The public food-aid agency is putting out a tender for its regional depots. People there lift filled cartons onto pallets over two shifts a day, and their backs are paying for it. I want us to offer a collaborative palletizer: an arm with a vacuum gripper, its control cabinet and its own infeed conveyor, working without a fence. Plan on 100 a year. The agency will check every figure at acceptance.

It has to take cartons of up to 20 kg, 400 by 300 mm and 150 to 350 high, six a minute. It stacks them to 2.4 m above the floor on two pallets of 1,200 by 1,000 by 144 mm, one on each side. Cartons arrive 600 mm above the floor, and five must be able to wait. Without the conveyor the station gets 1.7 by 1.3 m of floor, which may be drilled; all of it together may weigh 600 kg. The depots' trucks have tines of 150 by 45 mm, 380 between centres. There is single-phase 230 V, 3.3 kW at most, and air at 6 bar. The halls are full of cardboard dust and reach 35 °C. Other makes of gripper must fit later, so the tool face is ISO 9409-1-50-4-M6.

People will walk right up to it. Each depot brings its own area scanner and a far stop button, and we have to accept both. If the mains fails, the arm must not sink and the carton must stay on. If the air fails, there must be 6 seconds to set the carton down. One person must be able to free a trapped colleague with the mains off. We're machine builders with a small metal shop and four fitters, and we can't take on press tools or permanent moulds for this.

---

## What the far corner of the stack asks

A pallet beside the base starts about 450 mm from the arm's centreline. Its farthest carton centre then lies 550 mm along and 1,300 mm out, 1,412 mm from the base axis. The wrist's pitch axis is 410 mm above the cup lips (84 + 44 + 178 + 104.5). So the wrist works from 704 mm (144 + 150 + 410) to about 2,860 mm (2,400 + 410 + 50 of approach) above the floor.

The worst static load I size for is 20 kg at the cup lips, with arm and tool stretched level. Cartons always hang upright, so stacking asks less. The payload alone gives 196 N x 2.16 m = 424 Nm at the shoulder; with the arm's own weight I estimate 918 Nm.

## A lift instead of a longer arm

A gantry over both pallets would be at least 2.9 m wide, far outside the floor area. An arm on a fixed shoulder, at the middle height of 1,780 mm, would need 1,766 mm dead straight at the top and bottom corners, where it cannot lower a carton vertically.

I put the arm on a 700 mm lift. Links of 920 and 830 mm then work at up to about 91% of their 1,750 mm. For the same margin a fixed arm needs about 1,940 mm. That moves some 39 kg out by another 190 mm and adds 73 Nm, which leaves only 3% of the shoulder's rating.

The lift moves between layers, not with every carton, so 100 mm/s is enough. Lift, tank and electrics share one cabinet on the base.

## A mast that does not twist

The base joint twists the mast with 1,020 Nm at its rating. A 300 by 15.4 mm plate alone (J = 365,000 mm4) would turn 33 mrad over 960 mm, or 59 mm at full reach. A 200 by 100 by 6 tube welded behind it (J = 13.9 million mm4) brings this to less than 0.9 mrad, or 1.6 mm at most.

Both rails and both screw bearings stand on one face, ground after welding. One rail and the bearings sit against pins drilled in one jig; the other rail is set by running the column along it. The rail blocks are 180 mm apart, so 918 Nm puts 2.6 kN on each (918 / 0.18 / 2). The base joint's twist can add 2.3 kN (1,020 / 0.224 / 2), and the screw's offset from the column 0.6 kN.

The lifted mass is about 163 kg, or 1.6 kN. On a 25 x 5 ball screw that asks 1,600 x 0.005 / (2π x 0.9) = 1.4 Nm of a 2.4 Nm servo. The screw hangs from its upper bearing, so the load pulls it straight. The servo has a brake, but a broken belt would make it useless, so a second one of 2.5 Nm sits on the screw itself, where the load asks at most 1.3 Nm (1,600 x 0.005 / 2π).

A sheet guard rises with the column. At full lift it still reaches 20 mm below the roof, and the gap round it is about 3 mm, too narrow for a fingertip.

## Six axes from three joint sizes

Four fitters can build joints on the bench if they are alike. Each has a hollow shaft, a 160:1 strain wave gear, a frameless motor, a spring-applied brake, two encoder rings and its own drive board. Rated torque is the motor's times 160, less a quarter.

- Base: no gravity torque. About 130 kg m2 at full reach and 1,020 Nm give 7.8 rad/s2, so 85°/s takes 0.2 s. Its bearing carries the overhang: 2 x 918 / 0.144 = 12.8 kN, against an ordered static rating of 47 kN.
- Shoulder: 918 Nm estimated, 1,020 rated, 1,534 peak.
- Elbow: 390 estimated, 456 rated.
- Forearm roll: with the tool upright, its 152 mm offset asks 31 kg x 9.81 x 0.152 = 46 Nm of 456.
- Wrist pitch: 101 estimated with the load at the lips, 115 rated. A 350 mm carton held out level would ask about 135, so the controller keeps the tool upright.
- Tool: it turns about the vertical while stacking, so it mainly sees inertia; 115 rated.

The brakes hold 1,920, 800 and 208 Nm at the outputs of the three sizes (12, 5 and 1.3 Nm x 160), so nothing sinks without power.

The links are 6061 tubes, 114 x 4 and 96 x 3 mm. Through their pin holes they see about 27 and 22 MPa.

## Holding a carton when something fails

A vacuum pump fed only by the mains stops with it. Ejectors run on stored air, and their supply valve is open when unpowered. Two extruded bars carry 48 cups of 34 mm over 286 by 216 mm, all inside a 400 by 300 lid. At 40 kPa they hold 48 x 908 mm2 x 0.04 = 1,740 N against 196 N. Each stem has a restrictor, so one leaking cup does not empty the bar.

A 15 L tank covers lost air. From 5.5 to 3.5 bar it gives 30 L of free air; four ejectors take about 220 L/min at that pressure, so it lasts 8 s.

## People beside it

At 85°/s the wrist moves at 2.6 m/s, too fast to touch anyone. The depot's scanner and far stop plug into two connectors on the hood and go to the safety relay. How far off the scanner must see people depends on the arm's stopping time, which has to be worked out before release. For a rescue, a battery unit frees one chosen axis while a hand control is held, with the motor bus dead. A freed shoulder or lift would sink onto whoever is under it, though, and holding up the stretched arm takes 525 N at the wrist (918 / 1.75). Before release the battery must instead drive the chosen axis slowly, up or down, with an inverter for the lift's 230 V drive; the size of both has to be worked out.

## Making a hundred a year

Base, mast and cabinet are mostly laser-cut steel, bent or welded, then powder coated. The six joint housings are sand castings in A356: patterns suit a hundred a year, and the seats are machined afterwards. Their caps and lids are printed in PA12, which needs no mould. Output flanges, motor cans and collars are turned aluminium. The vacuum bar is an extrusion, because one section then gives chamber, nut slots and screw ports; it takes an extrusion die, but no press tool or permanent mould.

Gears, motors, brakes, encoders, rails, ball screw, rollers and the cabinet's electrics are bought. The crossed roller bearings are made to order.

## Cables and hoses

Power and signal cores run through an energy chain, up the column and through the hollow shafts of the first five joints, from board to board. Air runs outside the arm in a conduit, so the hoses can be changed without opening a joint.

## Building and servicing

The base is welded and coated, then mast, screw, servo and column go on. Electrics and panels follow. The arm is built from foot to wrist; each link plugs in with a spigot and a ring of radial screws under a rubber band. For a new belt the servo slides in 12 mm while the screw's brake holds the column.

## Check against the brief

- 20 kg: met on calculated torque with the carton upright; the shoulder has at least 10% in hand. Grip on recycled board is to be tested.
- 2.4 m stack: met; the cups reach 2,727 mm over the farthest carton, with the far row placed first.
- Six a minute: to be tested. I estimate 8 to 9 s a carton; a 130° turn takes 1.7 s each way.
- Floor area: met, 1,532 by 1,145 mm with anchor tabs, of 1,700 by 1,300.
- 600 kg: to be tested. A piece-by-piece sum comes to about 570 kg, still without the battery-fed vacuum pump and the rescue's larger battery and inverter, so the first one must be weighed.
- Tines: met, with openings of 200 by 55 at 377 centres for tines of 150 by 45 at 380. Balance on the truck is to be tested.
- 3.3 kW: to be tested. The arm's 3 kW supply, the lift and the controls could together ask for more, so the controller slows the arm whenever their sum nears 3.3 kW.
- Infeed: met; rollers at 604 mm, and the feet screw down 4 mm. Five cartons take 2,000 of 2,440 mm. The side guides stand 310 mm apart, which leaves a 300 mm carton 10 mm of play.
- Air loss: met, 8 s by calculation against the 6 asked.
- Mains loss: met for the arm, which its brakes hold. The carton stays on while the hall's air lasts; if the compressor stops too, this is missed once the tank is used up. A vacuum pump with a battery of its own must be added before release, to take over by then; its flow is to be tested on recycled board.
- Tool face, scanner and far stop: met, with four M6 on a 50 mm circle round a 31.5 mm pilot, and a connector and relay input for each device.
- One-person rescue: missed for someone under the arm, until the battery can lift it; otherwise to be tested. The model still lacks the larger battery and inverter for this, and the battery-fed vacuum pump.
- Contact forces, dust and two shifts at 35 °C: to be tested. The motors have no fan.

Weak spots still open: a full ±360° twists the joint cables beyond a continuous torsion rating, though stacking uses little of it; the controller's joint limits must be set to that rating. The 48 V supply gives 62 A and the largest motor draws 44, so joints cannot all work at rating together; the current over a whole cycle is yet to be calculated. The conduit's slack limits the arm's turns, so its length must be worked out for both pallets. The cabinet door opens fully only with the near pallet away: we must ask the agency whether that will do for servicing, or else hang the door on lift-off hinges, as even half of it (242 mm) is wider than the 225 mm gap to the pallet.

design.py (build123d, millimetres) builds the pieces and their assembly, and ends with product, the parts list, where each made piece names the folder of its shop programs. Its other words: bodies: what moves as one, the first standing still; joins: how the copies of a body hold; joints: a tree, each at 0 in the pose drawn; couples: gears, screws, belts and cables; cables: drawn only; order: each copy with the way it comes from, and how far; show: about six seconds of the product at work; stands: false if it is held, hung or bolted down; mounted: what a wall, door or bench holds; carries: the load of its use; yearly: how many are made in a year; spec: the ratings, loads, sizes and flows of such a product; drives: what moves each axis; tools: tool points with their payload. Part 1 of 6:

FILE: design.py
"""Collaborative palletizer, 20 kg: a six-axis arm on a lift in its control cabinet, a twin-bar vacuum gripper and the infeed conveyor."""

import math
from collections import defaultdict
from functools import cache
from types import SimpleNamespace

from build123d import *


# ---------------------------------------------------------------- sizes: the arm

SHOULDER_HEIGHT, UPPER_ARM, FOREARM = 1385, 920, 830
TURN, RAISE, DROP, PITCH, SPIN = 17, 47.5, 65, 2, 10
LIFT_STROKE = 700
FIT, BOND, PRESS, BREAK = 0.04, 0.08, 0.02, 0.5  # play of a pilot, play of a bonded seat, interference, lead-in chamfer
GEAR_FIT, PILOT_H = 0.02, 1.5  # the pilots, H6/h6, that centre the three members of a gear on one another
DOWEL_GRIP, BAND_GRIP, BAND_T, BLEND, CORE_STEP, NECK_GAP, CAP_WALL, BOARD_T = 0.03, 0.4, 1.5, 3, 2, 0.5, 3, 1.6
CAP_ANGLES, LID_ANGLES, POST_ANGLES, BRAKE_ANGLES, READER_ANGLES = (45, 135, 225, 315), (30, 150, 270), (60, 180, 300), (0, 120, 240), (90, 210, 330)
GEAR_SCREWS, BOSS_SCREWS, WEB, RACE_FRONT, FELT_T = 16, 8, 8, -1, 2
LEAD_ANGLE = 180 / GEAR_SCREWS  # the motor's leads pass between two of the gear's screws
CROWN_D, CROWN_SCREW_R, CROWN_SEAT, CROWN_SCREW_L = 142, 65, 2.5, 10  # the lid in a domed housing, over its drive board
BOARD_SCREW, BOARD_SCREW_L, POST_H, POST_D, POST_SHANK, HEAD_SUNK = 3, 6, 3, 4.2, 5, 0.3
RING_T, RING_GAP, CARRIER_STEP, LEADS_ANGLE, LEADS_D = 4, 1, 2, -20, 10  # the encoder rings and their reading gap; the slot for the brake's and the reader's leads
AIR_GAP, ROTOR_RIM, ROTOR_WEB, ROTOR_HUB = 0.8, 6, 4, 2.5  # the motors' rotors: magnets and their iron, the web, and the hub's wall
WASHER_STRIP, WASHER_GRIP, PAD_GRIP = 0.4, 0.3, 0.3
HUB_LIP, HUB_HEAD, HUB_SHANK, HUB_PITCH = 2, 3, 8, 1  # the hollow screw that holds the encoder's hub on the cable tube
TRUNK, WRIST, SIGNAL = 6.3, 3.4, 3  # cores of 10 and of 2.5 mm2, and the signal cable
ANCHORS = {"High anchor": (TRUNK, 15), "Low anchor": (TRUNK, 7), "Wrist anchor": (WRIST, 7)}  # the cores that each grips, and how high above its seat
SIDE_ANGLE, SIDE_BACK, WRIST_LOOP = -4, 6, 25  # the anchor's place on a carrier's side; the radius of the thin cores' loop over a board
# On the drive boards. Power leads end in ring lugs, the plus lug too small for the minus screw; lugs and signal plugs all pass the cable tubes
LARGE_PLUGS = {"bus": (30, 7.5), "shaft": (-21, 0), "port": (42, 0), "wrist": (-33, -14), "motor": (-1.5, -32.5), "brake": (44, 18), "encoder": (39, 27)}
SMALL_PLUGS = {"bus": (16, 5.5), "shaft": (-14, 0), "port": (27, 0), "motor": (-6, -22), "brake": (27, 11.5), "encoder": (25, 18.5)}
LUG_H, PLUG_H = 7, 7.2  # where the leads leave them, above the board


def joint_size(**given):
    """One size of joint. z runs along its axis toward the output, from the housing's front face; its side port points along +x."""
    s = SimpleNamespace(**given)
    s.race_seat = RACE_FRONT - s.race_screw
    s.case_front = RACE_FRONT - s.race_t
    s.gear_front = s.case_front - s.case_t
    s.front_step = s.gear_front - 0.5
    s.gear_seat = s.gear_front + s.case_t - s.gear_screw - HEAD_SUNK
    s.gear_back = s.gear_front - s.gear_t
    s.output = s.gear_front + s.cup_l
    s.cam_back = s.gear_back + (s.gear_t - s.cam_t) / 2
    s.cam_front = s.cam_back + s.cam_t
    s.can_front = s.gear_back - s.plate_t
    s.seat = s.can_front - s.can_flange
    s.front_bearing = s.gear_back - 2 - s.bearing_t
    s.collar = s.front_bearing - 3
    s.stack_back = s.collar + s.overhang - s.stack
    s.can_floor = s.stack_back - s.winding - s.lead_room
    s.can_back = s.can_floor - s.bearing_t - 2 - s.washer
    s.rear_bearing = s.can_floor - s.bearing_t
    s.brake_back = s.can_back - s.brake_t
    s.lead = s.can_floor + s.lead_d / 2 + 0.5
    s.reader = s.brake_back - 1 - RING_T - RING_GAP
    s.output_ring = s.reader - BOARD_T - RING_GAP - RING_T
    s.tube_back = s.output_ring - 0.5 - s.steady[3]
    s.tube_end = s.tube_back + HUB_LIP
    s.tube_bore = s.tube_d - 2 * s.tube_wall
    s.hub_thread = s.tube_bore + HUB_PITCH
    s.carrier_back = s.tube_back - 1
    s.carrier_bore = s.brake_d + 2
    s.carrier_seat = s.can_back + CARRIER_STEP + 1.5 * s.small - s.carrier_screw_l
    s.encoder_d = s.bearing_bore + 14
    s.reader_screw_r = s.carrier_bore / 2 - 3.5
    s.board = s.carrier_back - POST_H
    s.radial_z = s.spigot / 2 + 1
    s.screw_seat = s.neck_d / 2 - BAND_T - HEAD_SUNK
    s.dowel_r = (s.spigot_d + s.neck_d) / 4 - 1
    s.brake_screw_r = s.brake_d / 2 - s.small
    s.cap_screw_r = s.d / 2 - s.small - 2
    s.lip_d = 2 * (s.cap_screw_r - s.small - 1)
    s.cap_thread = 2 * s.small - 1
    s.cap_seat = s.cap_screw_l - s.cap_thread
    s.offset = s.port_z + s.neck
    s.band = s.spigot + 2
    return s


# The base joint takes the shoulder's barrel, a little wider than its neck
# Output bearings: rollers of 6, 5 and 3.5 mm, in rings made to order. The outer rings keep 2 to 3 mm of steel between each screw hole and the raceway, the pilot and the outside
# The large one is ordered for C0 47 kN, which its 68 rollers pass by a third: 20 kg at full reach load it with 11 kN, the shoulder's peak with 21
# The radial screws hold a joint face by friction at peak torque: 1.7 kN on each M6 of the large size, 1.7 on an M5, 0.7 on an M4
# The gears are cup-type component sets of the sizes 50, 40 and 25. Rated torque is the motor's, times the ratio, less a quarter for friction; peak torque is the gear's limit
# The motors have many poles and tooth-wound coils, which leave room for a wide rotor. At their rated torque they work their air gaps at 16 to 18 kPa, as a shut motor does without a fan
RATIO = 160
LARGE = joint_size(
    name="Large", play=0.14, d=188, wall=6, rim=219, dome=222, dome_r=75, crown=199, nose=(184, 4), port_z=110, port=114, cap=16, cap_r=8, cap_screw_l=16, ribs=(7, 8), bore=170, ring_d=136, ring_t=16,
    neck_d=168, neck=21, spigot_d=148, spigot=17, count=24, radial=6, radial_l=20, dowel=4, pocket_d=116, case_t=12, scallop=14,
    race_bore=129, race_d=144, race_od=178, race_t=15, roller=6, race_pilot=175, race_screw=5, race_screw_l=20, race_count=16, race_pcd=164, inner_d=148, inner_top=8, inner_screw=5, inner_screw_l=20, inner_pcd=137,
    gear=50, gear_d=170, gear_t=22, gear_pilot=135, gear_pcd=150, gear_screw=8, gear_screw_l=50, cup_d=127, cup_l=41, cam_t=18, boss_d=80, boss_bore=40, boss_t=4, boss_pcd=60, boss_screw=14, boss_screw_l=30,
    plate_t=4, can_d=134, can_flange=5, stator_d=125, stator_bore=92, stack=40, overhang=4, winding=6, lead_room=3.5, lead_d=13, phase_d=4, bearing="6908", bearing_bore=40, bearing_d=62, bearing_t=12, shaft_d=46, shaft_bore=30, washer=2,
    small=4, brake_d=94, brake_t=26, brake_screw_l=30, carrier_d=116, carrier_screw_r=53, carrier_screw_l=40, steady=("6707", 35, 44, 5), tube_d=28, tube_wall=2, hub_flats=30, v_ring=(4, 6),
    post_r=50.5, board_d=116, board_hole=28, board_flat=52, plugs=LARGE_PLUGS, bridge_pitch=14.5, heat_pad=(44, 38),
    motor="48 V 2 kW 8.5 Nm", holds=12, grams=(1600, 280, 1300, 1630, 690, 1050), race_grams=(940, 580), rated=1020, peak=1534, speed=85)
MEDIUM = joint_size(
    name="Medium", play=0.12, d=156, wall=5, rim=166, dome=182, dome_r=55, crown=152, nose=(152, 4), port_z=86, port=97, cap=24, cap_r=8, cap_screw_l=25, ribs=(8, 5.5), bore=142, ring_d=110, ring_t=13,
    neck_d=146, neck=22, spigot_d=124, spigot=15, count=16, radial=5, radial_l=20, dowel=4, pocket_d=84, case_t=10, scallop=11,
    race_bore=104, race_d=119, race_od=148, race_t=13, roller=5, race_pilot=145, race_screw=4, race_screw_l=16, race_count=16, race_pcd=136, inner_d=123, inner_top=8, inner_screw=4, inner_screw_l=20, inner_pcd=113,
    gear=40, gear_d=135, gear_t=17, gear_pilot=110, gear_pcd=120, gear_screw=6, gear_screw_l=40, cup_d=102, cup_l=34, cam_t=14, boss_d=64, boss_bore=32, boss_t=4, boss_pcd=50, boss_screw=10, boss_screw_l=25,
    plate_t=4, can_d=108, can_flange=4, stator_d=100, stator_bore=72, stack=30, overhang=2, winding=6, lead_room=2.5, lead_d=10, phase_d=3, bearing="6907", bearing_bore=35, bearing_d=55, bearing_t=10, shaft_d=41, shaft_bore=25, washer=2,
    small=4, brake_d=84, brake_t=22, brake_screw_l=25, carrier_d=110, carrier_screw_r=49, carrier_screw_l=40, steady=("6707", 35, 44, 5), tube_d=23, tube_wall=2, hub_flats=24, v_ring=(4, 6),
    post_r=50.5, board_d=116, board_hole=28, board_flat=52, plugs=LARGE_PLUGS, bridge_pitch=14.5, heat_pad=(44, 38),
    motor="48 V 1.1 kW 3.8 Nm", holds=5, grams=(770, 160, 740, 845, 390, 700), race_grams=(580, 480), rated=456, peak=841, speed=110)
SMALL = joint_size(
    name="Small", play=0.08, d=104, wall=5, rim=114, cap=28, cap_r=5, cap_screw_l=25, nose=(102, 3), port_z=62, port=68, ribs=(0, 0), bore=92, ring_d=68.5, ring_t=11,
    neck_d=94, neck=22, spigot_d=80, spigot=12, count=16, radial=4, radial_l=16, dowel=3, pocket_d=50, case_t=7.5, scallop=8,
    race_bore=65, race_d=75, race_od=98, race_t=10, roller=3.5, race_pilot=95, race_screw=3, race_screw_l=12, race_count=8, race_pcd=87.5, inner_d=78, inner_top=3.5, inner_screw=3, inner_screw_l=20, inner_pcd=71.5,
    gear=25, gear_d=85, gear_t=10, gear_pilot=67, gear_pcd=75, gear_screw=4, gear_screw_l=30, cup_d=63, cup_l=24, cam_t=8, boss_d=40, boss_bore=20, boss_t=3, boss_pcd=30, boss_screw=6, boss_screw_l=20,
    plate_t=3, can_d=67.5, can_flange=3, stator_d=60, stator_bore=38, stack=26, overhang=0, winding=5, lead_room=1.5, lead_d=6, phase_d=1.7, bearing="6805", bearing_bore=25, bearing_d=37, bearing_t=7, shaft_d=28.5, shaft_bore=16, washer=1.5,
    small=3, brake_d=52, brake_t=18, brake_screw_l=20, carrier_d=70, carrier_screw_r=31, carrier_screw_l=30, steady=("6704", 20, 27, 4), tube_d=14, tube_wall=1.5, hub_flats=16, v_ring=(3, 4.5),
    post_r=30, board_d=84, board_hole=13, board_flat=34, plugs=SMALL_PLUGS, bridge_pitch=10.5, heat_pad=(30, 20),
    motor="48 V 480 W 0.96 Nm", holds=1.3, grams=(190, 55, 175, 330, 68, 220), race_grams=(225, 130), rated=115, peak=229, speed=180)

UPPER_TUBE_D, UPPER_TUBE_WALL, FORE_TUBE_D, FORE_TUBE_WALL, SLEEVE = 114, 4, 96, 3, 40
GLUE_GAP, TUBE_PIN, TUBE_PINS, TUBE_PIN_AT = 0.4, 6, (45, 135, 225, 315), 20  # the play that takes up a drawn tube's bore; the flush pins that clock each collar
PIN_PLAY, END_GAP = 0.6, 0.5  # round each pin in a tube, and at each sawn end of it; adhesive fills both
WRIST_BORE = 56
SHOULDER_COLLAR, ELBOW_COLLAR, ROOT_COLLAR, WRIST_COLLAR = 15, 28, 30, 9  # from the joint face to the collar's shoulder
UPPER_TUBE = UPPER_ARM - LARGE.port - MEDIUM.port - SHOULDER_COLLAR - ELBOW_COLLAR
FORE_TUBE = FOREARM - MEDIUM.offset - SMALL.port - ROOT_COLLAR - WRIST_COLLAR
FOOT_W, FOOT_T, FOOT_H, FOOT_BOLTS, FOOT_BORE, FOOT_CORNER = 176, 18, 49, 140, 100, 10
FOOT_DOWEL, FOOT_DOWELS = 10, [(-70, 0), (70, 0)]
SOCKET_SCREWS, SOCKET_LEAD = 48, 8  # across the base connector's two screws; the hole for its lead
PAD_D, PAD_H, PAD_T, PAD_SCREWS, INSERT_D = 56, 3, 13, 36, 7  # the pad on the base joint's lid
BRACKET_L, BRACKET_W, BRACKET_H, BRACKET_T, BRACKET_ANGLE = 355, 40, 26, 3.04, -90
WINDOWS, WINDOW, WINDOW_PITCH, GUSSET_X, GUSSET_H = 4, (32, 9), 42, (110, 305), 50
CONDUIT_D, CONDUIT_LIFT, STRAP_W, STRAP_T, STRAP_LUG, HOLDER_STUD = 26, 22, 22, 1, 11, 9
UPPER_STRAPS, FORE_STRAPS, STEM_STRAP = (205, 690), (235, 690), 62  # from the link's first axis, and from the tool's face

# ---------------------------------------------------------------- sizes: the gripper

TOOL_H, TOOL_D, TOOL_PCD, TOOL_PILOT = 44, 63, 50, 31.5  # ISO 9409-1-50-4-M6
STEM, STEM_D, STEM_WALL, HUB_T, HUB_D, HUB_L, HUB_PIN = 178, 28, 4, 11, 38, 46, 30
TOOL_PLATE_L, TOOL_PLATE_W, TOOL_PLATE_T, PLATE_SCREWS = 120, 320, 9.53, 80
BAR_L, BAR_W, BAR_H, BAR_PITCH, BAR_FLOOR, BAR_SLOTS, BAR_CORNER = 284, 108, 44, 110, 6, 52, 5
LOCK_WASHER = (10, 6.4, 1)
BAR_PORTS = [(y, z) for y in (-47.5, 47.5) for z in (8.5, 37)]
CUP_D, CUP_H, CUP_HEX, CUP_PITCH, CUP_ROWS, CUP_COLUMNS = 34, 44, 7, 36, 3, 8
G18, G18_PITCH, G18_CORE = 9.73, 0.907, 8.8  # G1/8 pipe thread, ISO 228
END_T, GASKET_T, GASKET_FITTED, NOTCH_D, NOTCH = 16, 2, 1.6, 16, 3
EJECTOR_D, EJECTOR_L, EJECTOR_Y, EJECTOR_Z, EXHAUST_D = 14, 110, 15, 23, 10
DUCT_D, SUPPLY, BLOW_OFF = 5, (0, 18), (38, 18)  # y and z of the two air ducts
SEAT_D, HOLDER_T, HOLDER_SCREWS = 14.4, 8, [(y, z) for y in (-30, 30) for z in (17.5, 32)]  # the ejectors' reamed seats, and their holder's flange
SUPPLY_D, BLOW_OFF_D, Y_PIECE_L = 8, 6, 36

# ---------------------------------------------------------------- sizes: base, lift and cabinet

DECK, DECK_T, SKIRT_T = 125, 9.53, 6.35
BASE_FRONT, BASE_BACK, BASE_HALF, RIGGER_W, RIGGER_END = -750, 720, 440, 240, -705
FORKS, FORK_W, FORK_H = (-205, 172), 200, 55
TAB_L, TAB_W, TAB_Y, ANCHOR_D, RIGGER_TAB_W = 62, 110, 385, 14, 46

PLATE_T, FACED_T, GROUND_T, SHELF_T = 15.88, 15, 15.4, 12.7  # plate as rolled, as milled, and as ground after welding; the thinner plate
COLUMN_W, COLUMN_WALL, COLUMN_FOOT = 150, 5, 167
COLUMN_TOP = SHOULDER_HEIGHT - LARGE.offset - FOOT_H
TOP_FRONT, TOP_BACK, TOP_W = -228, 95, 220
FLANGE, FLANGE_SCREWS, SHIM_T = (160, 216), (110, 186), 1  # the column's top is screwed to its flange, and shimmed square to the rails
FLANGE_Z = COLUMN_TOP - FACED_T - SHIM_T - PLATE_T
# The guard is flush with the column's top and still reaches into the cabinet at full lift: nothing overhangs the roof, and its gap is too narrow for a fingertip
GUARD_T, GUARD_Z, GUARD_PLAY, GUARD_WAY, GUARD_SCREWS = 1.21, 470, 0.3, 4.5, (-130, 0, 130)
GUARD_X, GUARD_L = (TOP_FRONT + TOP_BACK) / 2, TOP_BACK - TOP_FRONT
CARRIAGE_W, CARRIAGE_H, RAIL_Y, BLOCK_Z, BLOCK_HOLES, BLOCK_H = 290, 280, 112, (220, 400), 40, 45
BLOCK_PAD = (60, 100, 25)  # the pads leave room for the ball screw between the carriage and the mast
RAIL_L, RAIL_Z, RAIL_PITCH, RAIL_HOLES, RAIL_W, RAIL_H = 1000, 160, 80, 13, 28, 26
CARRIAGE_X = COLUMN_W / 2 + GROUND_T
MAST_X, MAST_W, MAST_TOP = CARRIAGE_X + BLOCK_PAD[2] + BLOCK_H, 300, 1178
MAST_TUBE, MAST_WALL, RUN_OUT_D, MAST_BACK = (100, 200), 6, 10, MAST_X + GROUND_T  # the tube closes the mast's section: the base joint's rated torque twists it by 0.7 mrad
MAST_FOOT, MAST_FOOT_X, MAST_FOOT_W = DECK + PLATE_T, (166, 318), 310
MAST_BOLTS = [(x, y) for x in (195, 247, 298) for y in (-128, 128)] + [(298, y) for y in (-45, 45)]
STRINGER_Y, STRINGER_H = 110, 55  # they carry the mast's foot from rib to rib, above the forks
# The ball screw hangs from its fixed bearing. Both its bearings and both rails stand on the mast's one ground face, against pins that are drilled in one jig
SCREW_H, SCREW_D, SCREW_LEAD = 34, 25, 5
SCREW_X, DATUM_PIN, PIN_SUNK, RAIL_PINS = MAST_X - SCREW_H, 6, 9, (240, 520, 800, 1080)
NUT_Z, NUT_D, NUT_PCD, NUT_FLANGE = 285, 40, 51, (62, 48, 10)  # DIN 69051-5; the flange's diameter, flats and thickness
NUT_BRACKET_H, NUT_FLOAT, NUT_BOSS, NUT_WING, WING_SCREWS = 50, 0.25, (42, 27), (122, 40), (208, 26)  # the boss's reach sideways and toward the mast; each wing's reach and thickness
SUPPORT_Z, SUPPORT_L, SUPPORT_W, SUPPORT_HOLES, SUPPORT_SEAT, SUPPORT_ENDS = 1068, 35, 88, (70, 19), 41.5, (-8, 54)  # BK20; where its collar begins and its lock nut ends
TAIL_Z, TAIL_L, TAIL_H, TAIL_FLOOR, TAIL_BEARING = 225, 25, 66, 12, (15, 32, 9)
TAIL_BORES, TAIL_SEAT = (25, TAIL_BEARING[1] + GEAR_FIT), TAIL_Z + TAIL_FLOOR + 2  # the tail bearing floats 2 mm each way
SCREW_BRAKE = SimpleNamespace(brake_d=65, brake_t=22, brake_screw_r=28.5, small=4, bearing_bore=19)  # 2.5 Nm on the screw itself; the full load asks 1.1
BRAKE_BORE, PULLEY_BORE, KEYS = 12, (19, 17), {19: (6, 20, 3.5), 17: (5, 20, 3), 12: (4, 14, 2.5)}  # DIN 6885 A, by shaft: width and height, length, depth in the shaft
BRAKE_KEY_Z = TAIL_Z - SCREW_BRAKE.brake_t / 2
# The belt runs over the free ends of both shafts. With the servo slid in it has 24 mm of slack, and lifts off while the screw's brake holds the column
SERVO_X, SERVO_SLIDE, SERVO_SHAFT, SERVO_W, SERVO_HOLES = SCREW_X + 210, (-12, 2), 40, 80, 63.6
SHELF_Z, SERVO_PLATE, SERVO_PLATE_T, SLIDE_SCREWS = 1103, (108, 150), 7.94, (60, 124)
SERVO_Z, PULLEY_Z, PULLEY_D, PULLEY_L, BELT_W, BELT_NOTCH = SHELF_Z + SHELF_T, 1141, 44, 24, 15, (70, 1122)
BUFFERS, BUFFER_H, TOP_STOPS, PILLAR_H = [(0, -70), (0, 70)], 40, [(-138, 1161), (138, 1161)], 60  # they stand just beyond both ends of the stroke, which the controller keeps
# The energy chain hangs in a loop from the mast's edge to an arm on the column
CHAIN_H, CHAIN_W, CHAIN_END, CHAIN_HOLES, CHAIN_LEG = 25, 50, 40, (52, 70), 40
CHAIN_FIXED, CHAIN_MOVING = (MAST_X + GROUND_T / 2, 320 + LIFT_STROKE / 2), (-32, 320)  # x and z of its two ends
HOSE_SLOT = (CHAIN_MOVING[0], (COLUMN_W + TOP_W) / 4)

SHEET, BEND_R, LIP, SEAM = 1.9, 2, 22, 2
EDGE_BREAK, SHORT_EDGE = 0.3, 7  # where a hand meets a piece, every cut edge longer than a bend's relief is broken
CAB_FRONT, CAB_BACK, CAB_HALF, CAB_TOP, CAB_CORNER, SLOPE = -285, 700, 225, 1190, 22, 220
SEAMS = (-102, 94)
DOOR_X, DOOR_Z, DOOR_CUT, DOOR_GAP = (187, 670), (155, 1158), 205, 3
HINGE_Z, HINGE_HOLES, HINGE_OFF, LOCK_X, LOCK_Z = (255, 990), (13, 15), 4, 628, (231, 806)
PANEL_HOLE = 22.3  # 22 mm panel devices, IEC 60947-5-1
FLOOR_Y, ROOF_Y = CAB_HALF + 12, CAB_HALF - 13
HOOD_FLOOR = [*((x, y) for x in (-235, -118) for y in (-FLOOR_Y, FLOOR_Y)), *((CAB_FRONT - 12, y) for y in (-150, 0, 150))]
MIDDLE_X, MIDDLE_SCREWS = sum(SEAMS) / 2, 160
REAR_FLOOR, BACK_FLOOR = (112, 395, 678), (-180, 180)
HOOD_ROOF, REAR_ROOF, BACK_SCREWS, SLOPE_SCREWS = (-240, -125), (120, 440), (200, 560, 920), (60, 250)
INLETS = [(-60, 385), (-60, 335), (20, 255), (-60, 205), (60, 170), (100, 505)]  # y, z on the conveyor face
REGULATOR_Y, REGULATOR_Z, REGULATOR_HOLES, HOSE_HOLES, HOSE_D = 0, 505, 56, 104, 8
SCREEN, SCREEN_AT, SCREEN_HOLES, BUTTONS, BUTTON_AT = (260, 170), 120, (276, 150), (-120, -30, 30, 120), 265
ISOLATOR_Z, VENT_Z, VENT_W, VENT_HOLES, MAINS = 640, (260, 840), 124, 138, (150, 180)
BACKPLATE, BACKPLATE_AT, BACKPLATE_T, SPACER, BACKPLATE_HOLES = (460, 740), (440, 540), 2.66, 25, (420, 700)
CASES = {  # name: width, height, depth, and its middle on the backplate
    "Arm supply": (178, 278, 64, -105, -190), "Lift drive": (70, 170, 170, 45, -220), "Braking shunt": (50, 200, 30, 120, -210),
    "Mains filter": (50, 120, 45, 185, -220), "Controller": (280, 170, 70, -50, 80), "Valve block": (80, 110, 60, 165, 80), "Release unit": (130, 70, 70, 160, -43)}
DIN_L, DIN_AT, DIN_SCREWS, DIN_GAP, EARTH_STUD = 412, (14, 270), 396, 0.5, (-190, 200)
FUSES = {"Run fuse": 8, "Control fuse": 4, "Relay fuse": 1, "Charger fuse": 1, "Fan fuse": 0.5}  # amps of the 24 V branches
DIN_WIDTHS = [("Terminal block", 50), ("Breaker", 36), ("Contactor", 45), ("Contactor", 45), ("Safety relay", 45), ("Control supply", 63), *((name, 8) for name in FUSES), ("Release fuse", 12), ("Bus fuse", 36)]
DIN_DEVICES = [(name, w, DIN_AT[0] - DIN_SCREWS / 2 + 9 + sum(before + DIN_GAP for _, before in DIN_WIDTHS[:k]) + w / 2) for k, (name, w) in enumerate(DIN_WIDTHS)]
HAND_CONTROL, HAND_AT, HAND_GLAND = (50, 130, 36), (140, 620), (140, 380)  # the brake release's hand control hangs on the console's back
TANK_AT, TANK_D, TANK_L, TANK_HOLES, TANK_PORTS = (414, -98), 206, 530, (156, 156), 40
ROOF_PLUG = (405, 0)
JUNCTION, JUNCTION_X, JUNCTION_HOLES, JUNCTION_FEET, JUNCTION_COVER = (130, 110, 46), -158, (80, 128), 6, 9
PRESS_NUTS = {4: (5.4, 7.9, 2), 5: (6.4, 8.7, 2), 6: (8.8, 11, 4)}  # every thread in sheet is a self-clinching nut: hole, body and height
RISER, RISER_D, COLUMN_INLET = (-145, 36), 24, 420  # where the gripper's hoses come up, and where the arm's cables enter the column

# ---------------------------------------------------------------- sizes: the conveyor; y runs along it from the end plate

CONVEYOR_AT, CONVEYOR_SKEW, CONVEYOR_W, CONVEYOR_L = (-1025, -300), -2.5, 460, 2440
SIDE_Z, SIDE_H, SIDE_T, SIDE_LIPS, END_SCREWS, END_H, END_LIP = 495, 108, 2.66, (42, 26), (24, 84), 192, 14
ROLLERS, ROLLER_PITCH, ROLLER_FIRST, ROLLER_D, ROLLER_L, ROLLER_Z, SPINDLE_D, SPINDLE_HEX = 30, 80, 60, 50, 400, 579, 13, 11
ZONE = 10  # rollers to each motor roller, which stands in their middle
GROOVES, GROOVE_D, BELT_D = (-165, -140), 38, 5
LEG_W, LEG_WALL, LEG_Z, LEG_PLATE_T, LEG_FIRST, LEG_PITCH, LEG_FRAMES, CROSS_Z = 40, 2, 55, 12.7, 230, 630, 4, (130, 440)
LEG_X = CONVEYOR_W / 2 - 22
GUIDE_X, GUIDE_Z, GUIDE_D, GUIDE_L, CLAMP_Y, ARM_D, ARM_L = 161, 655, 12, 2200, (390, 2020), 10, 155  # 310 mm between the guides, for cartons 300 wide
STAND_X, STAND_Y, STAND_RAIL, STAND_CROSS, STAY_Z, STAY_D, STAY_SLOPE = -515, 335, 560, 250, 375, 16, 18  # the side stand
BOX_W, BOX_H, BOX_Z, BOX_FRONT, BOX_T, BOX_RIM, BOX_DOOR, BOX_AJAR, BOX_LOCK = 460, 386, 36, 24, 1.52, 16, 26, 18, 32
BOX_SCREWS, BOX_HINGES, BOX_GLAND = (90, 335), 120, (140, -60)

# ---------------------------------------------------------------- features

X, Y, Z = Vector(1, 0, 0), Vector(0, 1, 0), Vector(0, 0, 1)
ON_FLOOR, HANGING = (Align.CENTER, Align.CENTER, Align.MIN), (Align.CENTER, Align.CENTER, Align.MAX)
THREAD_PITCH = {3: 0.5, 4: 0.7, 5: 0.8, 6: 1, 8: 1.25, 10: 1.5, 12: 1.75, 14: 2}
CLEARANCE = {3: 3.4, 4: 4.5, 5: 5.5, 6: 6.6, 8: 9, 10: 11, 12: 13.5, 14: 15.5}
HEAD = {3: 5.5, 4: 7, 5: 8.5, 6: 10, 8: 13, 10: 16, 12: 18, 14: 21}
KEY = {3: 2.5, 4: 3, 5: 4, 6: 5, 8: 6, 10: 8, 12: 10, 14: 12}
POINT = 0.5 / math.tan(math.radians(59))  # a drill's point, in diameters


def frame(origin, x, z):
    return Plane(origin, x_dir=x, z_dir=z).location


def outline(points):
    """A face through (x, y) or (x, y, c): c > 0 chamfers that corner, c < 0 rounds it."""
    corners, runs = [Vector(*p[:2]) for p in points], []
    for k, p in enumerate(points):
        c, here = (p[2] if len(p) > 2 else 0), corners[k]
        back, on = (corners[k - 1] - here).normalized(), (corners[(k + 1) % len(points)] - here).normalized()
        half = math.acos(max(-1, min(1, back.dot(on)))) / 2
        setback = c if c >= 0 else -c / math.tan(half)
        runs.append((here + back * setback, here + (back + on).normalized() * (c - c / math.sin(half)) if c < 0 else None, here + on * setback))
    edges = []
    for (start, middle, end), following in zip(runs, runs[1:] + runs[:1]):
        if middle is not None:
            edges.append(Edge.make_three_point_arc(start, middle, end))
        elif (end - start).length > 1e-6:
            edges.append(Edge.make_line(start, end))
        if (following[0] - end).length > 1e-6:
            edges.append(Edge.make_line(end, following[0]))
    face = Face(Wire(edges))
    return face if face.normal_at().Z > 0 else -face


def profile(*points):
    """Half the section of a round piece, as (radius, z), ready to revolve about Z."""
    return Plane.XZ * outline(points)


def shifted(points, by, closed=False):
    """The line through the points, moved to its left by one distance, or by one for each stretch."""
    at = [Vector(*p[:2]) for p in points]
    ways = [(b - a).normalized() for a, b in zip(at, at[1:] + at[:closed])]
    by = by if isinstance(by, list) else [by] * len(ways)
    moved = []
    for k, p in enumerate(at):
        i, j = (k - 1, k) if closed else (max(k - 1, 0), min(k, len(ways) - 1))
        turn = ways[i].cross(ways[j]).Z
        q = p + Z.cross(ways[j]) * by[j] if abs(turn) < 1e-9 else p + (ways[j] * by[i] - ways[i] * by[j]) / turn
        moved.append((q.X, q.Y))
    return moved


def bent(points, t, r=BEND_R):
    """The section of a sheet that lies on the left of this line."""
    turns = [0, *((b[0] - a[0]) * (c[1] - b[1]) - (b[1] - a[1]) * (c[0] - b[0]) for a, b, c in zip(points, points[1:], points[2:])), 0]
    right = [(*p, -(r + t * (k > 0)) if k else 0) for p, k in zip(points, turns)]
    left = [(*p, -(r + t * (k < 0)) if k else 0) for p, k in zip(shifted(points, t), turns)]
    return outline(right + left[::-1])


def flange(a, b, leg, t, r=BEND_R, level=0):
    """A right-angled flange on the sheet's edge from a to b (the sheet on its left, from z = level up); a positive leg rises."""
    a, b, reach = Vector(*a, level), Vector(*b, level), r + t
    way = (b - a).normalized()
    line = [(0, 0), (reach, 0), (reach, leg)] if leg > 0 else [(reach, t + leg), (reach, t), (0, t)]
    return Solid.extrude(Plane(a, x_dir=way.cross(Z), z_dir=-way) * bent(line, t, r), b - a)


def tray(points, legs, t, r=BEND_R, relief=0):
    """A sheet with flanges: the outside corners anticlockwise, and a leg (or 0) for each edge."""
    web = shifted(points, [(r + t) * bool(leg) for leg in legs], closed=True)
    short = lambda a, b: tuple(Vector(*a) + (Vector(*b) - Vector(*a)).normalized() * relief)[:2]
    flanges = [flange(short(a, b), short(b, a), leg, t, r) for a, b, leg in zip(web, web[1:] + web[:1], legs) if leg]
    return Solid.extrude(outline(web), Z * t).fuse(*flanges)


def oblong(x0, y0, x1, y1, c=0):
    return [(x0, y0, c), (x1, y0, c), (x1, y1, c), (x0, y1, c)]


def cutter(*points):
    return Solid.revolve(profile(*points), 360, Axis.Z)


def hole(d, depth):
    """Holes go down from z = 0."""
    return cutter((0, 1), (d / 2, 1), (d / 2, -depth), (0, -depth))


def blind(d, depth):
    return cutter((0, 1), (d / 2, 1), (d / 2, -depth), (0, -depth - d * POINT))


def tapped(m, engaged):
    """A blind thread that takes so much of a screw, with the tap's run-out and the drill's point."""
    pitch = THREAD_PITCH[m]
    core, thread = round(m - pitch + 0.01, 1), engaged + 2 * pitch
    return cutter((0, 1), (m / 2, 1), (m / 2, -thread), (core / 2, -thread), (core / 2, -thread - 2 * pitch), (0, -thread - 2 * pitch - core * POINT))


def sunk(m, above, below):
    """A clearance hole whose counterbore comes down to z = 0."""
    bore, r = (HEAD[m] + 0.5) / 2, CLEARANCE[m] / 2
    return cutter((0, above), (bore, above), (bore, 0), (r, 0), (r, -below), (0, -below))


def countersunk(m, depth):
    """For an ISO 10642 head whose top lies at z = 0."""
    head, r = 1.12 * m, CLEARANCE[m] / 2
    return cutter((0, 0.6), (head + 0.6, 0.6), (r, r - head), (r, -depth), (0, -depth))


def drill(tool, spots):
    add([spot * tool for spot in spots], mode=Mode.SUBTRACT)


def circle_of(r, z, angles, flip=False):
    """Places on a bolt circle, facing +z, or -z if flipped; a count spaces them evenly."""
    angles = [360 * k / angles for k in range(angles)] if isinstance(angles, int) else angles
    return [Location((0, 0, 0), (0, 0, a)) * Location((r, 0, z), (180 * flip, 0, 0)) for a in angles]


def spots_at(points, z, flip=False):
    return [Location((x, y, z), (180 * flip, 0, 0)) for x, y in points]


def grid(dx, dy, x=0, y=0):
    return [(x + i * dx / 2, y + j * dy / 2) for i in (-1, 1) for j in (-1, 1)]


def radial_spots(s, r):
    """The ring of screws that holds a spigot in its socket; z = 0 is the joint face."""
    return [Location((0, 0, 0), (0, 0, 360 * (k + 0.5) / s.count)) * Location((r, 0, s.radial_z), (0, 90, 0)) for k in range(s.count)]


def port_frame(s):
    return frame((s.port, 0, -s.port_z), Z, -X)


def socket_holes(s, at=Location()):
    drill(countersunk(s.radial, s.screw_seat - s.spigot_d / 2 + 1), [at * p for p in radial_spots(s, s.screw_seat)])
    drill(blind(s.dowel + 0.1, 5.5), [at * p for p in circle_of(s.dowel_r, 0, 1, flip=True)])


def spigot_holes(s, bore, at=Location()):
    drill(hole(s.radial, (s.spigot_d - bore) / 2 + 1), [at * p for p in radial_spots(s, s.spigot_d / 2)])
    drill(blind(s.dowel - DOWEL_GRIP, 5), [at * p for p in circle_of(s.dowel_r, 0, 1)])


def spigot_line(s, bore, z=0):
    return [((s.spigot_d - s.play) / 2, z), ((s.spigot_d - s.play) / 2, z + s.spigot, BREAK), (bore / 2, z + s.spigot, BREAK)]


def socket_line(s):
    return [(s.spigot_d / 2, s.spigot + 1), (s.spigot_d / 2, 0, BREAK), (s.neck_d / 2 - BAND_T, 0), (s.neck_d / 2 - BAND_T, s.band), (s.neck_d / 2, s.band)]


def nut_holes(m, spots):
    drill(hole(PRESS_NUTS[m][0], 3), spots)


def make_ring(d, bore, length):
    with BuildPart() as ring:
        with BuildSketch():
            Circle(d / 2)
            if bore:
                Circle(bore / 2, mode=Mode.SUBTRACT)
        extrude(amount=length)
    return ring.part


def make_plate(points, t, *holes):
    """A flat plate; holes are (diameter, centres)."""
    with BuildPart() as plate:
        extrude(outline(points), t)
        for d, centres in holes:
            drill(hole(d, t), spots_at(centres, t))
    return plate.part


def make_deburred(t, maker, *sizes):
    """A laser-cut piece of this thickness, with its cut edges broken on both faces."""
    with BuildPart() as piece:
        add(maker(*sizes))
        cut = [f for f in piece.faces() if math.isclose(f.area, t * (f.outer_wire().length / 2 - t), rel_tol=0.02)]
        rims = {e for f in cut for e in f.edges()}
        flats = [f for f in piece.faces().filter_by(GeomType.PLANE) if f not in cut]
        chamfer([e for f in flats for e in f.edges().filter_by(GeomType.LINE) if e in rims and e.length > SHORT_EDGE], EDGE_BREAK)
    return piece.part


def make_box_tube(w, wall, length, h=None):
    with BuildPart() as tube:
        with BuildSketch():
            RectangleRounded(w, h or w, 2 * wall)
            RectangleRounded(w - 2 * wall, (h or w) - 2 * wall, wall, mode=Mode.SUBTRACT)
        extrude(amount=length)
    return tube.part


# ---------------------------------------------------------------- the joints


def housing_skin(s, domed):
    """The outside of the casting: the barrel, and the side port blended into it."""
    r, (nose_d, nose) = s.d / 2, s.nose
    back = [(r, -s.dome + 2, -s.dome_r), (0, -s.dome - 1)] if domed else [(r, -s.rim), (0, -s.rim)]
    with BuildPart() as skin:
        revolve(profile((0, 0), (nose_d / 2, 0), (r, -nose, -8), *back), Axis.Z)
        with BuildSketch(Plane((0, 0, -s.port_z), x_dir=Z, z_dir=X)):
            Circle(s.neck_d / 2)
        extrude(amount=s.port)
        fillet([e for e in skin.edges() if e.geom_type == GeomType.BSPLINE], BLEND)
    return skin.part


def housing_room(s, domed, stock=0):
    """What the core leaves open; with stock, before the seats are machined."""
    r, shelf, past = s.d / 2 - s.wall, s.seat - s.ring_t, 10 * stock
    lip_r, lip = s.lip_d / 2 - stock, -s.rim + 3 * s.small + 2
    back = [(r, -s.dome + 2 + s.wall, s.wall - s.dome_r), (0, -s.dome - 1 + s.wall)] if domed else [(r, lip + 2, -BLEND), (lip_r, lip), (lip_r, -s.rim - past), (0, -s.rim - past)]
    mouth = [(s.race_od / 2 - stock, past), (s.race_od / 2 - stock, s.front_step + stock, -stock), (s.bore / 2 - stock, s.front_step + stock)] if stock else [(s.race_od / 2 + BREAK, 0), (s.race_od / 2, -BREAK), (s.race_od / 2, s.front_step), (s.bore / 2, s.front_step, BREAK)]
    with BuildPart() as way:
        with BuildSketch(Plane((0, 0, -s.port_z), x_dir=Z, z_dir=X)):
            Circle(s.spigot_d / 2 - CORE_STEP)
        extrude(amount=s.port + past)
        with Locations((0, 0, shelf)):
            Cylinder(s.d / 2 - 1, -shelf, align=ON_FLOOR, mode=Mode.SUBTRACT)
    with BuildPart() as room:
        revolve(profile((0, past), *mouth, (s.bore / 2 - stock, s.seat + stock, -stock), (s.ring_d / 2 - stock, s.seat + stock), (s.ring_d / 2 - stock, shelf), (r, shelf, -BLEND), *back), Axis.Z)
        add(way.part)
        # A notch in the shelf lets the motor's leads pass as it goes in
        with BuildSketch(Plane.XY.offset(shelf - 1)):
            with Locations(Location((0, 0, 0), (0, 0, LEAD_ANGLE)) * Location((s.ring_d / 2 - 5, 0, 0))):
                SlotCenterToCenter(10, s.lead_d + 1)
        extrude(amount=s.ring_t + stock + 2)
        if domed:
            with BuildSketch(Plane.XY.offset(-s.dome)):
                with Locations([p.position for p in circle_of(CROWN_SCREW_R, 0, LID_ANGLES)]):
                    Circle(s.small + 1.5)
            extrude(amount=s.dome - s.crown + 3 * s.small + 2, mode=Mode.SUBTRACT)
    return room.part


def make_housing(s, domed=False):
    with BuildPart() as housing:
        add(housing_skin(s, domed))
        add(housing_room(s, domed), mode=Mode.SUBTRACT)
        # The port's socket, and the step for the band that covers its screws
        drill(cutter((0, 0), (s.spigot_d / 2 + BREAK, 0), (s.spigot_d / 2, BREAK), (s.spigot_d / 2, s.spigot + 1), (0, s.spigot + 1)), [port_frame(s)])
        drill(cutter((s.neck_d / 2 - BAND_T, 0), (s.neck_d / 2 + 1, 0), (s.neck_d / 2 + 1, s.band), (s.neck_d / 2 - BAND_T, s.band)), [port_frame(s)])
        socket_holes(s, port_frame(s))
        drill(hole(s.gear_screw, s.ring_t + 1), circle_of(s.gear_pcd / 2, s.seat, GEAR_SCREWS))
        if domed:
            with Locations((0, 0, -s.crown)):
                Cylinder(CROWN_D / 2 + 1, s.dome, align=HANGING, mode=Mode.SUBTRACT)
            drill(tapped(s.small, CROWN_SCREW_L - CROWN_SEAT), circle_of(CROWN_SCREW_R, -s.crown, LID_ANGLES, flip=True))
        else:
            drill(tapped(s.small, s.cap_thread), circle_of(s.cap_screw_r, -s.rim, CAP_ANGLES, flip=True))
    return housing.part


def pad_spots(s, z):
    return circle_of(PAD_SCREWS / 2, z - s.dome - PAD_H, (BRACKET_ANGLE, BRACKET_ANGLE + 180), flip=True)


def make_crown(s, pad=False):
    """The top of a domed housing, as a lid. The base joint's is thick, and carries the conduit's bracket on a pad."""
    r, top = s.d / 2, -s.dome - PAD_H
    with BuildPart() as crown:
        revolve(profile((0, 0), (r, 0), (r, -s.dome + 2, -s.dome_r), (0, -s.dome - 1)), Axis.Z)
        with Locations((0, 0, -s.crown)):
            Cylinder(CROWN_D / 2 - 1, s.dome, align=HANGING, mode=Mode.INTERSECT)
        if pad:
            add(cutter((0, top + PAD_T), (PAD_D / 2 + PAD_T, top + PAD_T), (PAD_D / 2, top), (0, top)))
            add(cutter((0, -s.crown), (CROWN_SCREW_R - 7, -s.crown), (CROWN_SCREW_R - 20, top + PAD_T, -6), (0, top + PAD_T)), mode=Mode.SUBTRACT)
            drill(hole(INSERT_D, PAD_T), pad_spots(s, 0))
        else:
            revolve(profile((0, 0), (r - s.wall, 0), (r - s.wall, -s.dome + 2 + s.wall, s.wall - s.dome_r), (0, -s.dome - 1 + s.wall)), Axis.Z, mode=Mode.SUBTRACT)
            with BuildSketch(Plane.XY.offset(-s.crown)):
                with Locations([p.position for p in circle_of(CROWN_SCREW_R - 0.5, 0, LID_ANGLES)]):
                    Circle(s.small + 2)
            extrude(amount=-CROWN_SEAT)
        drill(cutter((0, s.cap), (s.small + 0.3, s.cap), (s.small + 0.3, 0), (CLEARANCE[s.small] / 2, 0), (CLEARANCE[s.small] / 2, -s.cap), (0, -s.cap)),
              circle_of(CROWN_SCREW_R, -s.crown - CROWN_SEAT, LID_ANGLES, flip=True))
    return crown.part


def make_insert():
    """Its flange lies on the inside of the lid, so that the screw draws it home."""
    with BuildPart() as insert:
        revolve(profile((2.5, 0), (6, 0), (6, 1), (2.5, 1)), Axis.Z)
        revolve(profile((2.5, 0), (INSERT_D / 2 + PRESS, 0), (INSERT_D / 2 + PRESS, 0.3 - PAD_T, BREAK), (2.5, 0.3 - PAD_T)), Axis.Z)
    return insert.part


def make_cap(s):
    """z = 0 lies on the housing's rim, and the cap hangs below it."""
    r, (ribs, pitch) = s.d / 2, s.ribs
    face = CAP_WALL + 2 * bool(ribs)
    with BuildPart() as cap:
        revolve(profile((0, -s.cap), (r, -s.cap, -s.cap_r), (r, 0, BREAK), (r - CAP_WALL, 0), (r - CAP_WALL, face - s.cap, CAP_WALL - s.cap_r), (0, face - s.cap)), Axis.Z)
        with BuildSketch():
            with Locations([p.position for p in circle_of(s.cap_screw_r, 0, CAP_ANGLES)]):
                Circle(s.small + 1.5)
        extrude(amount=s.cap_r / 2 - s.cap)
        drill(sunk(s.small, s.cap, s.cap), circle_of(s.cap_screw_r, -s.cap_seat, CAP_ANGLES, flip=True))
        if ribs:
            with Locations([(pitch * (k + 1), 0, -s.cap) for k in range(ribs)]):
                Box(pitch / 2, s.d, 5, mode=Mode.SUBTRACT)
    return cap.part


def inner_seat(s):
    """Where the heads lie of the screws that hold the output flange to the bearing's inner ring."""
    return s.inner_top + s.inner_screw_l - 1.5 * s.inner_screw


def inner_spots(s, z):
    return circle_of(s.inner_pcd / 2, z, s.count // 2)


def make_output_flange(s):
    """From the rear: pilots for the bearing's inner ring and for the flexspline's boss, with room for its cup between them. Its rim covers the bearing, and blends the housing into the neck."""
    floor, tube, ring, boss = s.output + WEB, (s.tube_d + BOND) / 2, (s.inner_d + GEAR_FIT) / 2, (s.boss_d + GEAR_FIT) / 2
    rim, neck = s.nose[0] / 2, s.neck_d / 2
    with BuildPart() as part:
        revolve(profile((tube, s.output, BREAK), (boss, s.output), (boss, s.output - 1.5, 0.3), (s.race_bore / 2, s.output - 1.5), (s.race_bore / 2, s.inner_top), (ring, s.inner_top), (ring, NECK_GAP, 0.3),
                        (rim, NECK_GAP, 0.3), (rim, 2), (neck, 2 + 1.5 * (rim - neck), -8), (neck, s.neck, BREAK), *spigot_line(s, s.pocket_d, s.neck), (s.pocket_d / 2, floor), (tube, floor, BREAK)), Axis.Z)
        drill(sunk(s.inner_screw, s.neck + s.spigot, s.inner_screw_l), inner_spots(s, inner_seat(s)))
        drill(hole(CLEARANCE[s.boss_screw], WEB + 1), circle_of(s.boss_pcd / 2, floor, BOSS_SCREWS))
        spigot_holes(s, s.pocket_d, Location((0, 0, s.neck)))
    return part.part


def clamp_t(s):
    return s.boss_screw_l - WEB - s.boss_t


def make_clamp_ring(s):
    """It lies inside the flexspline's cup, and takes the screws that hold its boss to the output flange."""
    with BuildPart() as ring:
        revolve(profile((s.boss_bore / 2, 0, BREAK), (s.boss_d / 2, 0, BREAK), (s.boss_d / 2, clamp_t(s), BREAK), (s.boss_bore / 2, clamp_t(s), BREAK)), Axis.Z)
        drill(hole(s.boss_screw, clamp_t(s)), circle_of(s.boss_pcd / 2, clamp_t(s), BOSS_SCREWS))
    return ring.part


def race_spots(s, z):
    return circle_of(s.race_pcd / 2, z, [LEAD_ANGLE + 360 * k / s.race_count for k in range(s.race_count)])

def make_gear_case(s):
    """It sits on the circular spline's front pilot, sinks the heads of its screws, and centres the output bearing in its rim."""
    r, pilot, inside, rim = (s.race_od - s.play) / 2, (s.gear_pilot + GEAR_FIT) / 2, s.race_d / 2 - 1, (s.race_pilot + GEAR_FIT) / 2
    with BuildPart() as case:
        revolve(profile((pilot, s.gear_front, BREAK), (r, s.gear_front, BREAK), (r, s.case_front + PILOT_H), (rim, s.case_front + PILOT_H, 0.3), (rim, s.case_front),
                        (inside, s.case_front), (inside, s.gear_seat), (pilot, s.gear_seat)), Axis.Z)
        with BuildSketch(Plane.XY.offset(s.gear_seat)):
            with PolarLocations((s.gear_pcd - s.scallop) / 2, GEAR_SCREWS):
                SlotCenterToCenter(s.scallop, s.scallop)
        extrude(amount=s.case_front - s.gear_seat + 1, mode=Mode.SUBTRACT)
        drill(hole(CLEARANCE[s.gear_screw], s.case_t), circle_of(s.gear_pcd / 2, s.gear_seat, GEAR_SCREWS))
        drill(hole(s.race_screw, s.case_t), race_spots(s, s.case_front))
    return case.part


def make_output_bearing(s, outer):
    """The inner ring's head, with its threads, stands in front of the raceway, as the flange's pilot."""
    gap, reach = 0.05 * outer, s.roller / math.sqrt(2)
    race, head, middle = s.race_d / 2 + gap, s.inner_d / 2 + gap, s.case_front + reach + 1.5
    raceway = [(race, middle - reach + gap), (race - reach + gap, middle), (race, middle + reach - gap), (race, RACE_FRONT - 1.5 - gap), (head, RACE_FRONT - 1.5 - gap)]
    r, pilot, step = (s.race_od - s.play) / 2, s.race_pilot / 2, s.case_front + PILOT_H + 0.3
    with BuildPart() as ring:
        if outer:
            revolve(profile((r, RACE_FRONT, 0.3), (r, step), (pilot, step), (pilot, s.case_front, 0.3), (race, s.case_front), *raceway, (head, RACE_FRONT)), Axis.Z)
            drill(sunk(s.race_screw, s.race_screw + 1, s.race_t), race_spots(s, s.race_seat))
        else:
            revolve(profile((s.race_bore / 2, s.inner_top, 0.3), (s.race_bore / 2, s.case_front + 0.5), (race, s.case_front + 0.5), *raceway, (head, s.inner_top, 0.3)), Axis.Z)
            drill(hole(s.inner_screw, 1.8 * s.inner_screw), inner_spots(s, s.inner_top))
    return ring.part


def bearing_lip(s):
    return (s.bearing_bore + 3 * s.bearing_d) / 8


def make_motor_can(s):
    """Stator and rotor go in from the front; its rear wall carries the rear bearing, the brake and, on a step, the board carrier."""
    r, seat, stator, washer = (s.bore - s.play) / 2, (s.bearing_d + FIT) / 2, s.stator_d / 2, s.rear_bearing - s.washer
    pilot, step = (s.carrier_bore - s.play) / 2, s.can_back + CARRIER_STEP
    with BuildPart() as can:
        revolve(profile((stator, s.can_front, BREAK), (r, s.can_front, BREAK), (r, s.seat, BREAK), (s.can_d / 2, s.seat), (s.can_d / 2, step, BREAK), (pilot, step), (pilot, s.can_back, BREAK),
                        (bearing_lip(s), s.can_back, BREAK), (bearing_lip(s), washer), (seat, washer), (seat, s.can_floor, BREAK), (stator - 2, s.can_floor), (stator - 2, s.stack_back), (stator, s.stack_back)), Axis.Z)
        drill(hole(CLEARANCE[s.gear_screw], s.can_flange), circle_of(s.gear_pcd / 2, s.can_front, GEAR_SCREWS))
        drill(tapped(s.small, 1.5 * s.small), carrier_spots(s, step))
        drill(hole(s.small, s.can_floor - s.can_back + 1), circle_of(s.brake_screw_r, s.can_back, BRAKE_ANGLES, flip=True))
        drill(hole(s.lead_d, s.can_d / 2 - stator + 3), [lead_frame(s, s.can_d / 2)])
    return can.part


def lead_frame(s, r):
    return Location((0, 0, 0), (0, 0, LEAD_ANGLE)) * Location((r, 0, s.lead), (0, 90, 0))


def make_lead_bush(s):
    """It lines the hole for the motor's leads; z = 0 lies on the can's outside."""
    with BuildPart() as bush:
        revolve(profile((0.4 * s.lead_d, 0), (s.lead_d / 2 + 0.1, 0), (s.lead_d / 2 + 0.1, (s.stator_d - s.can_d) / 2 + 0.2, 0.3), (0.4 * s.lead_d, (s.stator_d - s.can_d) / 2 + 0.2)), Axis.Z)
    return bush.part


def make_front_plate(s):
    """It closes the motor can; its hub holds the front bearing, and its ring enters the circular spline."""
    r, pilot, seat, step = (s.bore - s.play) / 2, (s.stator_d - GEAR_FIT) / 2, (s.bearing_d + GEAR_FIT) / 2, s.can_front - 2
    hub, ring, inside, top = s.bearing_d / 2 + 2.5, (s.gear_pilot - GEAR_FIT) / 2, s.cup_d / 2 + 0.5, s.gear_back + PILOT_H
    with BuildPart() as plate:
        revolve(profile((bearing_lip(s), s.gear_back, BREAK), (inside, s.gear_back), (inside, top), (ring, top, 0.3), (ring, s.gear_back),
                        (r, s.gear_back, BREAK), (r, s.can_front, BREAK), (pilot, s.can_front), (pilot, step, BREAK), (hub, step), (hub, s.front_bearing, BREAK),
                        (seat, s.front_bearing, BREAK), (seat, s.gear_back - 2), (bearing_lip(s), s.gear_back - 2)), Axis.Z)
        drill(hole(CLEARANCE[s.gear_screw], s.plate_t), circle_of(s.gear_pcd / 2, s.gear_back, GEAR_SCREWS))
    return plate.part


def make_rotor_shaft(s, stock=0):
    """From the front: seats for the wave generator, front bearing, magnet ring, rear bearing, brake hub and encoder ring. The two that carry torque are knurled; the bearings' are ground from their stock."""
    b, bore, magnets, end = s.bearing_bore / 2, s.shaft_bore / 2, s.shaft_d / 2, s.reader + RING_GAP
    seat = b + PRESS / 4 + stock
    with BuildPart() as shaft:
        revolve(profile((bore, s.cam_front, 0.3), (b - 2 + PRESS, s.cam_front, 0.3), (b - 2 + PRESS, s.cam_back), (b - 0.2, s.cam_back), (b - 0.2, s.gear_back - 1), (seat, s.gear_back - 2),
                        (seat, s.front_bearing), (magnets, s.front_bearing), (magnets, s.collar + 2), (magnets + 1.5, s.collar + 2), (magnets + 1.5, s.collar), (magnets - BOND / 2, s.collar),
                        (magnets - BOND / 2, s.can_floor, 0.3), (seat, s.can_floor), (seat, s.can_back, BREAK), (b - 1 + PRESS, s.can_back), (b - 1 + PRESS, end + RING_T, 0.3),
                        (b - 2 - BOND / 2, end + RING_T), (b - 2 - BOND / 2, end, 0.3), (bore, end, BREAK)), Axis.Z)
    return shaft.part


def make_cable_tube(s):
    """Its rear end, at z = 0, is tapped for the hub's screw."""
    with BuildPart() as tube:
        add(make_ring(s.tube_d, s.tube_bore, s.output + WEB - s.tube_end))
        drill(hole(s.hub_thread, HUB_SHANK), spots_at([(0, 0)], 0, flip=True))
    return tube.part


def make_mouth_bush(s):
    """It lines the cable tube's front mouth, which lies at z = 0."""
    r, bore = s.tube_bore / 2 + PRESS, s.tube_bore / 2 - 0.75
    with BuildPart() as bush:
        revolve(profile((bore, -6), (r, -6, 0.3), (r, 0), (s.tube_d / 2 + 1, 0), (s.tube_d / 2 + 1, 2), (bore, 2, -2)), Axis.Z)
    return bush.part


def make_v_ring(s):
    """It grips the cable tube, and its lip bears on the rotor shaft's end: the gear's grease stays away from brake and encoders."""
    r, (high, wide) = s.tube_d / 2 - 0.2, s.v_ring
    with BuildPart() as ring:
        revolve(profile((r, wide), (r + high - 1, wide), (r + high, 0.4 * wide), (r + 1, 0.35 * wide), (r + high, 0.3), (r + high - 0.4, -0.3), (r, 0.25 * wide)), Axis.Z)
    return ring.part


def make_felt_ring(s):
    """It keeps dust from the output bearing, squeezed by a quarter between its outer ring and the flange."""
    return make_ring(s.race_od - 0.4, s.inner_d + 0.4, FELT_T)


def make_band(s):
    """It is stretched over the radial screws."""
    return make_ring(s.neck_d, s.neck_d - 2 * (BAND_T + BAND_GRIP), s.band)


def board_face(s, d, bore):
    """Its flat leaves a way for the cables that come in at the port."""
    with BuildSketch() as face:
        Circle(d / 2)
        Circle(bore / 2, mode=Mode.SUBTRACT)
        with Locations((s.board_flat, 0)):
            Rectangle(d, d, align=(Align.MIN, Align.CENTER), mode=Mode.SUBTRACT)
    return face.sketch


def make_board(s):
    with BuildPart() as board:
        extrude(board_face(s, s.board_d, s.board_hole), BOARD_T)
        drill(hole(3.2, BOARD_T), circle_of(s.post_r, BOARD_T, POST_ANGLES))
    return board.part


def make_flexspline(s):
    """The gear's thin cup, with the boss that drives the output."""
    cup, wall, floor = s.cup_d / 2, 0.8, s.output - s.boss_t
    with BuildPart() as part:
        revolve(profile((cup - wall, s.cam_back), (cup, s.cam_back), (cup, floor + wall), (s.boss_d / 2, floor + wall), (s.boss_d / 2, s.output, 0.3), (s.boss_bore / 2, s.output), (s.boss_bore / 2, floor), (cup - wall, floor)), Axis.Z)
        drill(hole(CLEARANCE[s.boss_screw], s.boss_t), circle_of(s.boss_pcd / 2, s.output, BOSS_SCREWS))
    return part.part


def make_circular_spline(s):
    """The gear's rigid ring, with a pilot in front and a recess behind."""
    r, teeth, pilot = (s.gear_d - s.play) / 2, s.cup_d / 2 + 0.1, s.gear_pilot / 2
    with BuildPart() as part:
        revolve(profile((teeth, s.gear_back + PILOT_H + 0.2), (pilot, s.gear_back + PILOT_H + 0.2), (pilot, s.gear_back, 0.3),
                        (r, s.gear_back, BREAK), (r, s.gear_front, BREAK), (pilot, s.gear_front), (pilot, s.gear_front + 3, 0.3), (teeth, s.gear_front + 3, 0.3)), Axis.Z)
        drill(hole(CLEARANCE[s.gear_screw], s.gear_t), circle_of(s.gear_pcd / 2, s.gear_front, GEAR_SCREWS))
    return part.part


def make_hub(d, bore, length):
    with BuildPart() as hub:
        revolve(profile((bore / 2, 0, BREAK), (d / 2, 0), (d / 2, length), (bore / 2, length, BREAK)), Axis.Z)
    return hub.part


def make_wave_generator(s):
    return make_hub(s.cup_d - 1.8, s.bearing_bore - 4, s.cam_t)


def make_stator(s):
    r, bore, w = (s.stator_d - BOND) / 2, s.stator_bore / 2, s.winding
    with BuildPart() as stator:
        revolve(profile((bore, 0), (bore + 2.5, 0), (bore + 2.5, -w, -2), (r - 3, -w, -2), (r - 3, 0), (r, 0, BREAK), (r, s.stack, BREAK), (r - 3, s.stack), (r - 3, s.stack + w, -2),
                        (bore + 2.5, s.stack + w, -2), (bore + 2.5, s.stack), (bore, s.stack)), Axis.Z)
    return stator.part


def make_magnet_ring(s):
    """The motor's rotor. In the two larger sizes a web carries the rim, with its magnets, on a hub; the rim reaches on past the shaft's collar."""
    r, bore, length = s.stator_bore / 2 - AIR_GAP, s.shaft_d / 2, s.stack - s.overhang
    if not s.overhang:
        return make_hub(2 * r, s.shaft_d, length)
    rim, hub, near, far = r - ROTOR_RIM, bore + ROTOR_HUB, (s.stack - ROTOR_WEB) / 2, (s.stack + ROTOR_WEB) / 2
    with BuildPart() as rotor:
        revolve(profile((bore, 0, BREAK), (hub, 0), (hub, near, -2), (rim, near, -2), (rim, 0), (r, 0), (r, s.stack), (rim, s.stack), (rim, far, -2), (hub, far, -2), (hub, length), (bore, length, BREAK)), Axis.Z)
    return rotor.part


def make_bearing_ring(bore, d, t, outer):
    part, play = bore + 0.32 * (d - bore), 0.02 * outer
    seat, race, ridge = (d if outer else bore) / 2, part / 2 + play, t / 10 - play
    with BuildPart() as ring:
        revolve(profile((seat, 0, 0.3), (race, 0), (race, t / 2 - ridge), (race - t / 10, t / 2 - ridge), (race - t / 10, t / 2 + ridge), (race, t / 2 + ridge), (race, t), (seat, t, 0.3)), Axis.Z)
    return ring.part


def make_wave_washer(s):
    """Four waves; they stand higher than their room, and press on the rear bearing's outer ring."""
    r, high = s.bearing_d / 2 - 0.2, s.washer + WASHER_GRIP - WASHER_STRIP
    wave = [(-r - 1, high), (3 - r, high), (-0.72 * r, 0), (-0.6 * r, 0), (-2, high), (2, high), (0.6 * r, 0), (0.72 * r, 0), (r - 3, high), (r + 1, high)]
    with BuildPart() as washer:
        extrude(Plane.XZ * outline(wave + [(x, z + WASHER_STRIP) for x, z in wave[::-1]]), r + 1, both=True)
        add(make_ring(2 * r, 2 * bearing_lip(s), s.washer + 1), mode=Mode.INTERSECT)
    return washer.part


def make_brake_body(s):
    """Coil, springs and both pressure plates, round the slot in which the disc runs."""
    bore, slot = s.bearing_bore / 2 + 2, s.brake_screw_r - s.small
    with BuildPart() as body:
        revolve(profile((bore, 0), (s.brake_d / 2, 0), (s.brake_d / 2, -s.brake_t, BREAK), (bore, -s.brake_t), (bore, -6.2), (slot, -6.2), (slot, -2.8), (bore, -2.8)), Axis.Z)
        drill(hole(CLEARANCE[s.small], s.brake_t), circle_of(s.brake_screw_r, 0, BRAKE_ANGLES))
        drill(hole(HEAD[s.small] + 2, s.small), circle_of(s.brake_screw_r, -s.brake_t, BRAKE_ANGLES, flip=True))
    return body.part


def make_brake_disc(s):
    bore, hub, rim = s.bearing_bore / 2 - 1, s.bearing_bore / 2 + 1.5, s.brake_screw_r - s.small - 0.5
    with BuildPart() as disc:
        revolve(profile((bore, 0, 0.3), (hub, 0), (hub, -3), (rim, -3), (rim, -6), (hub, -6), (hub, -s.brake_t - 1), (bore, -s.brake_t - 1)), Axis.Z)
    return disc.part
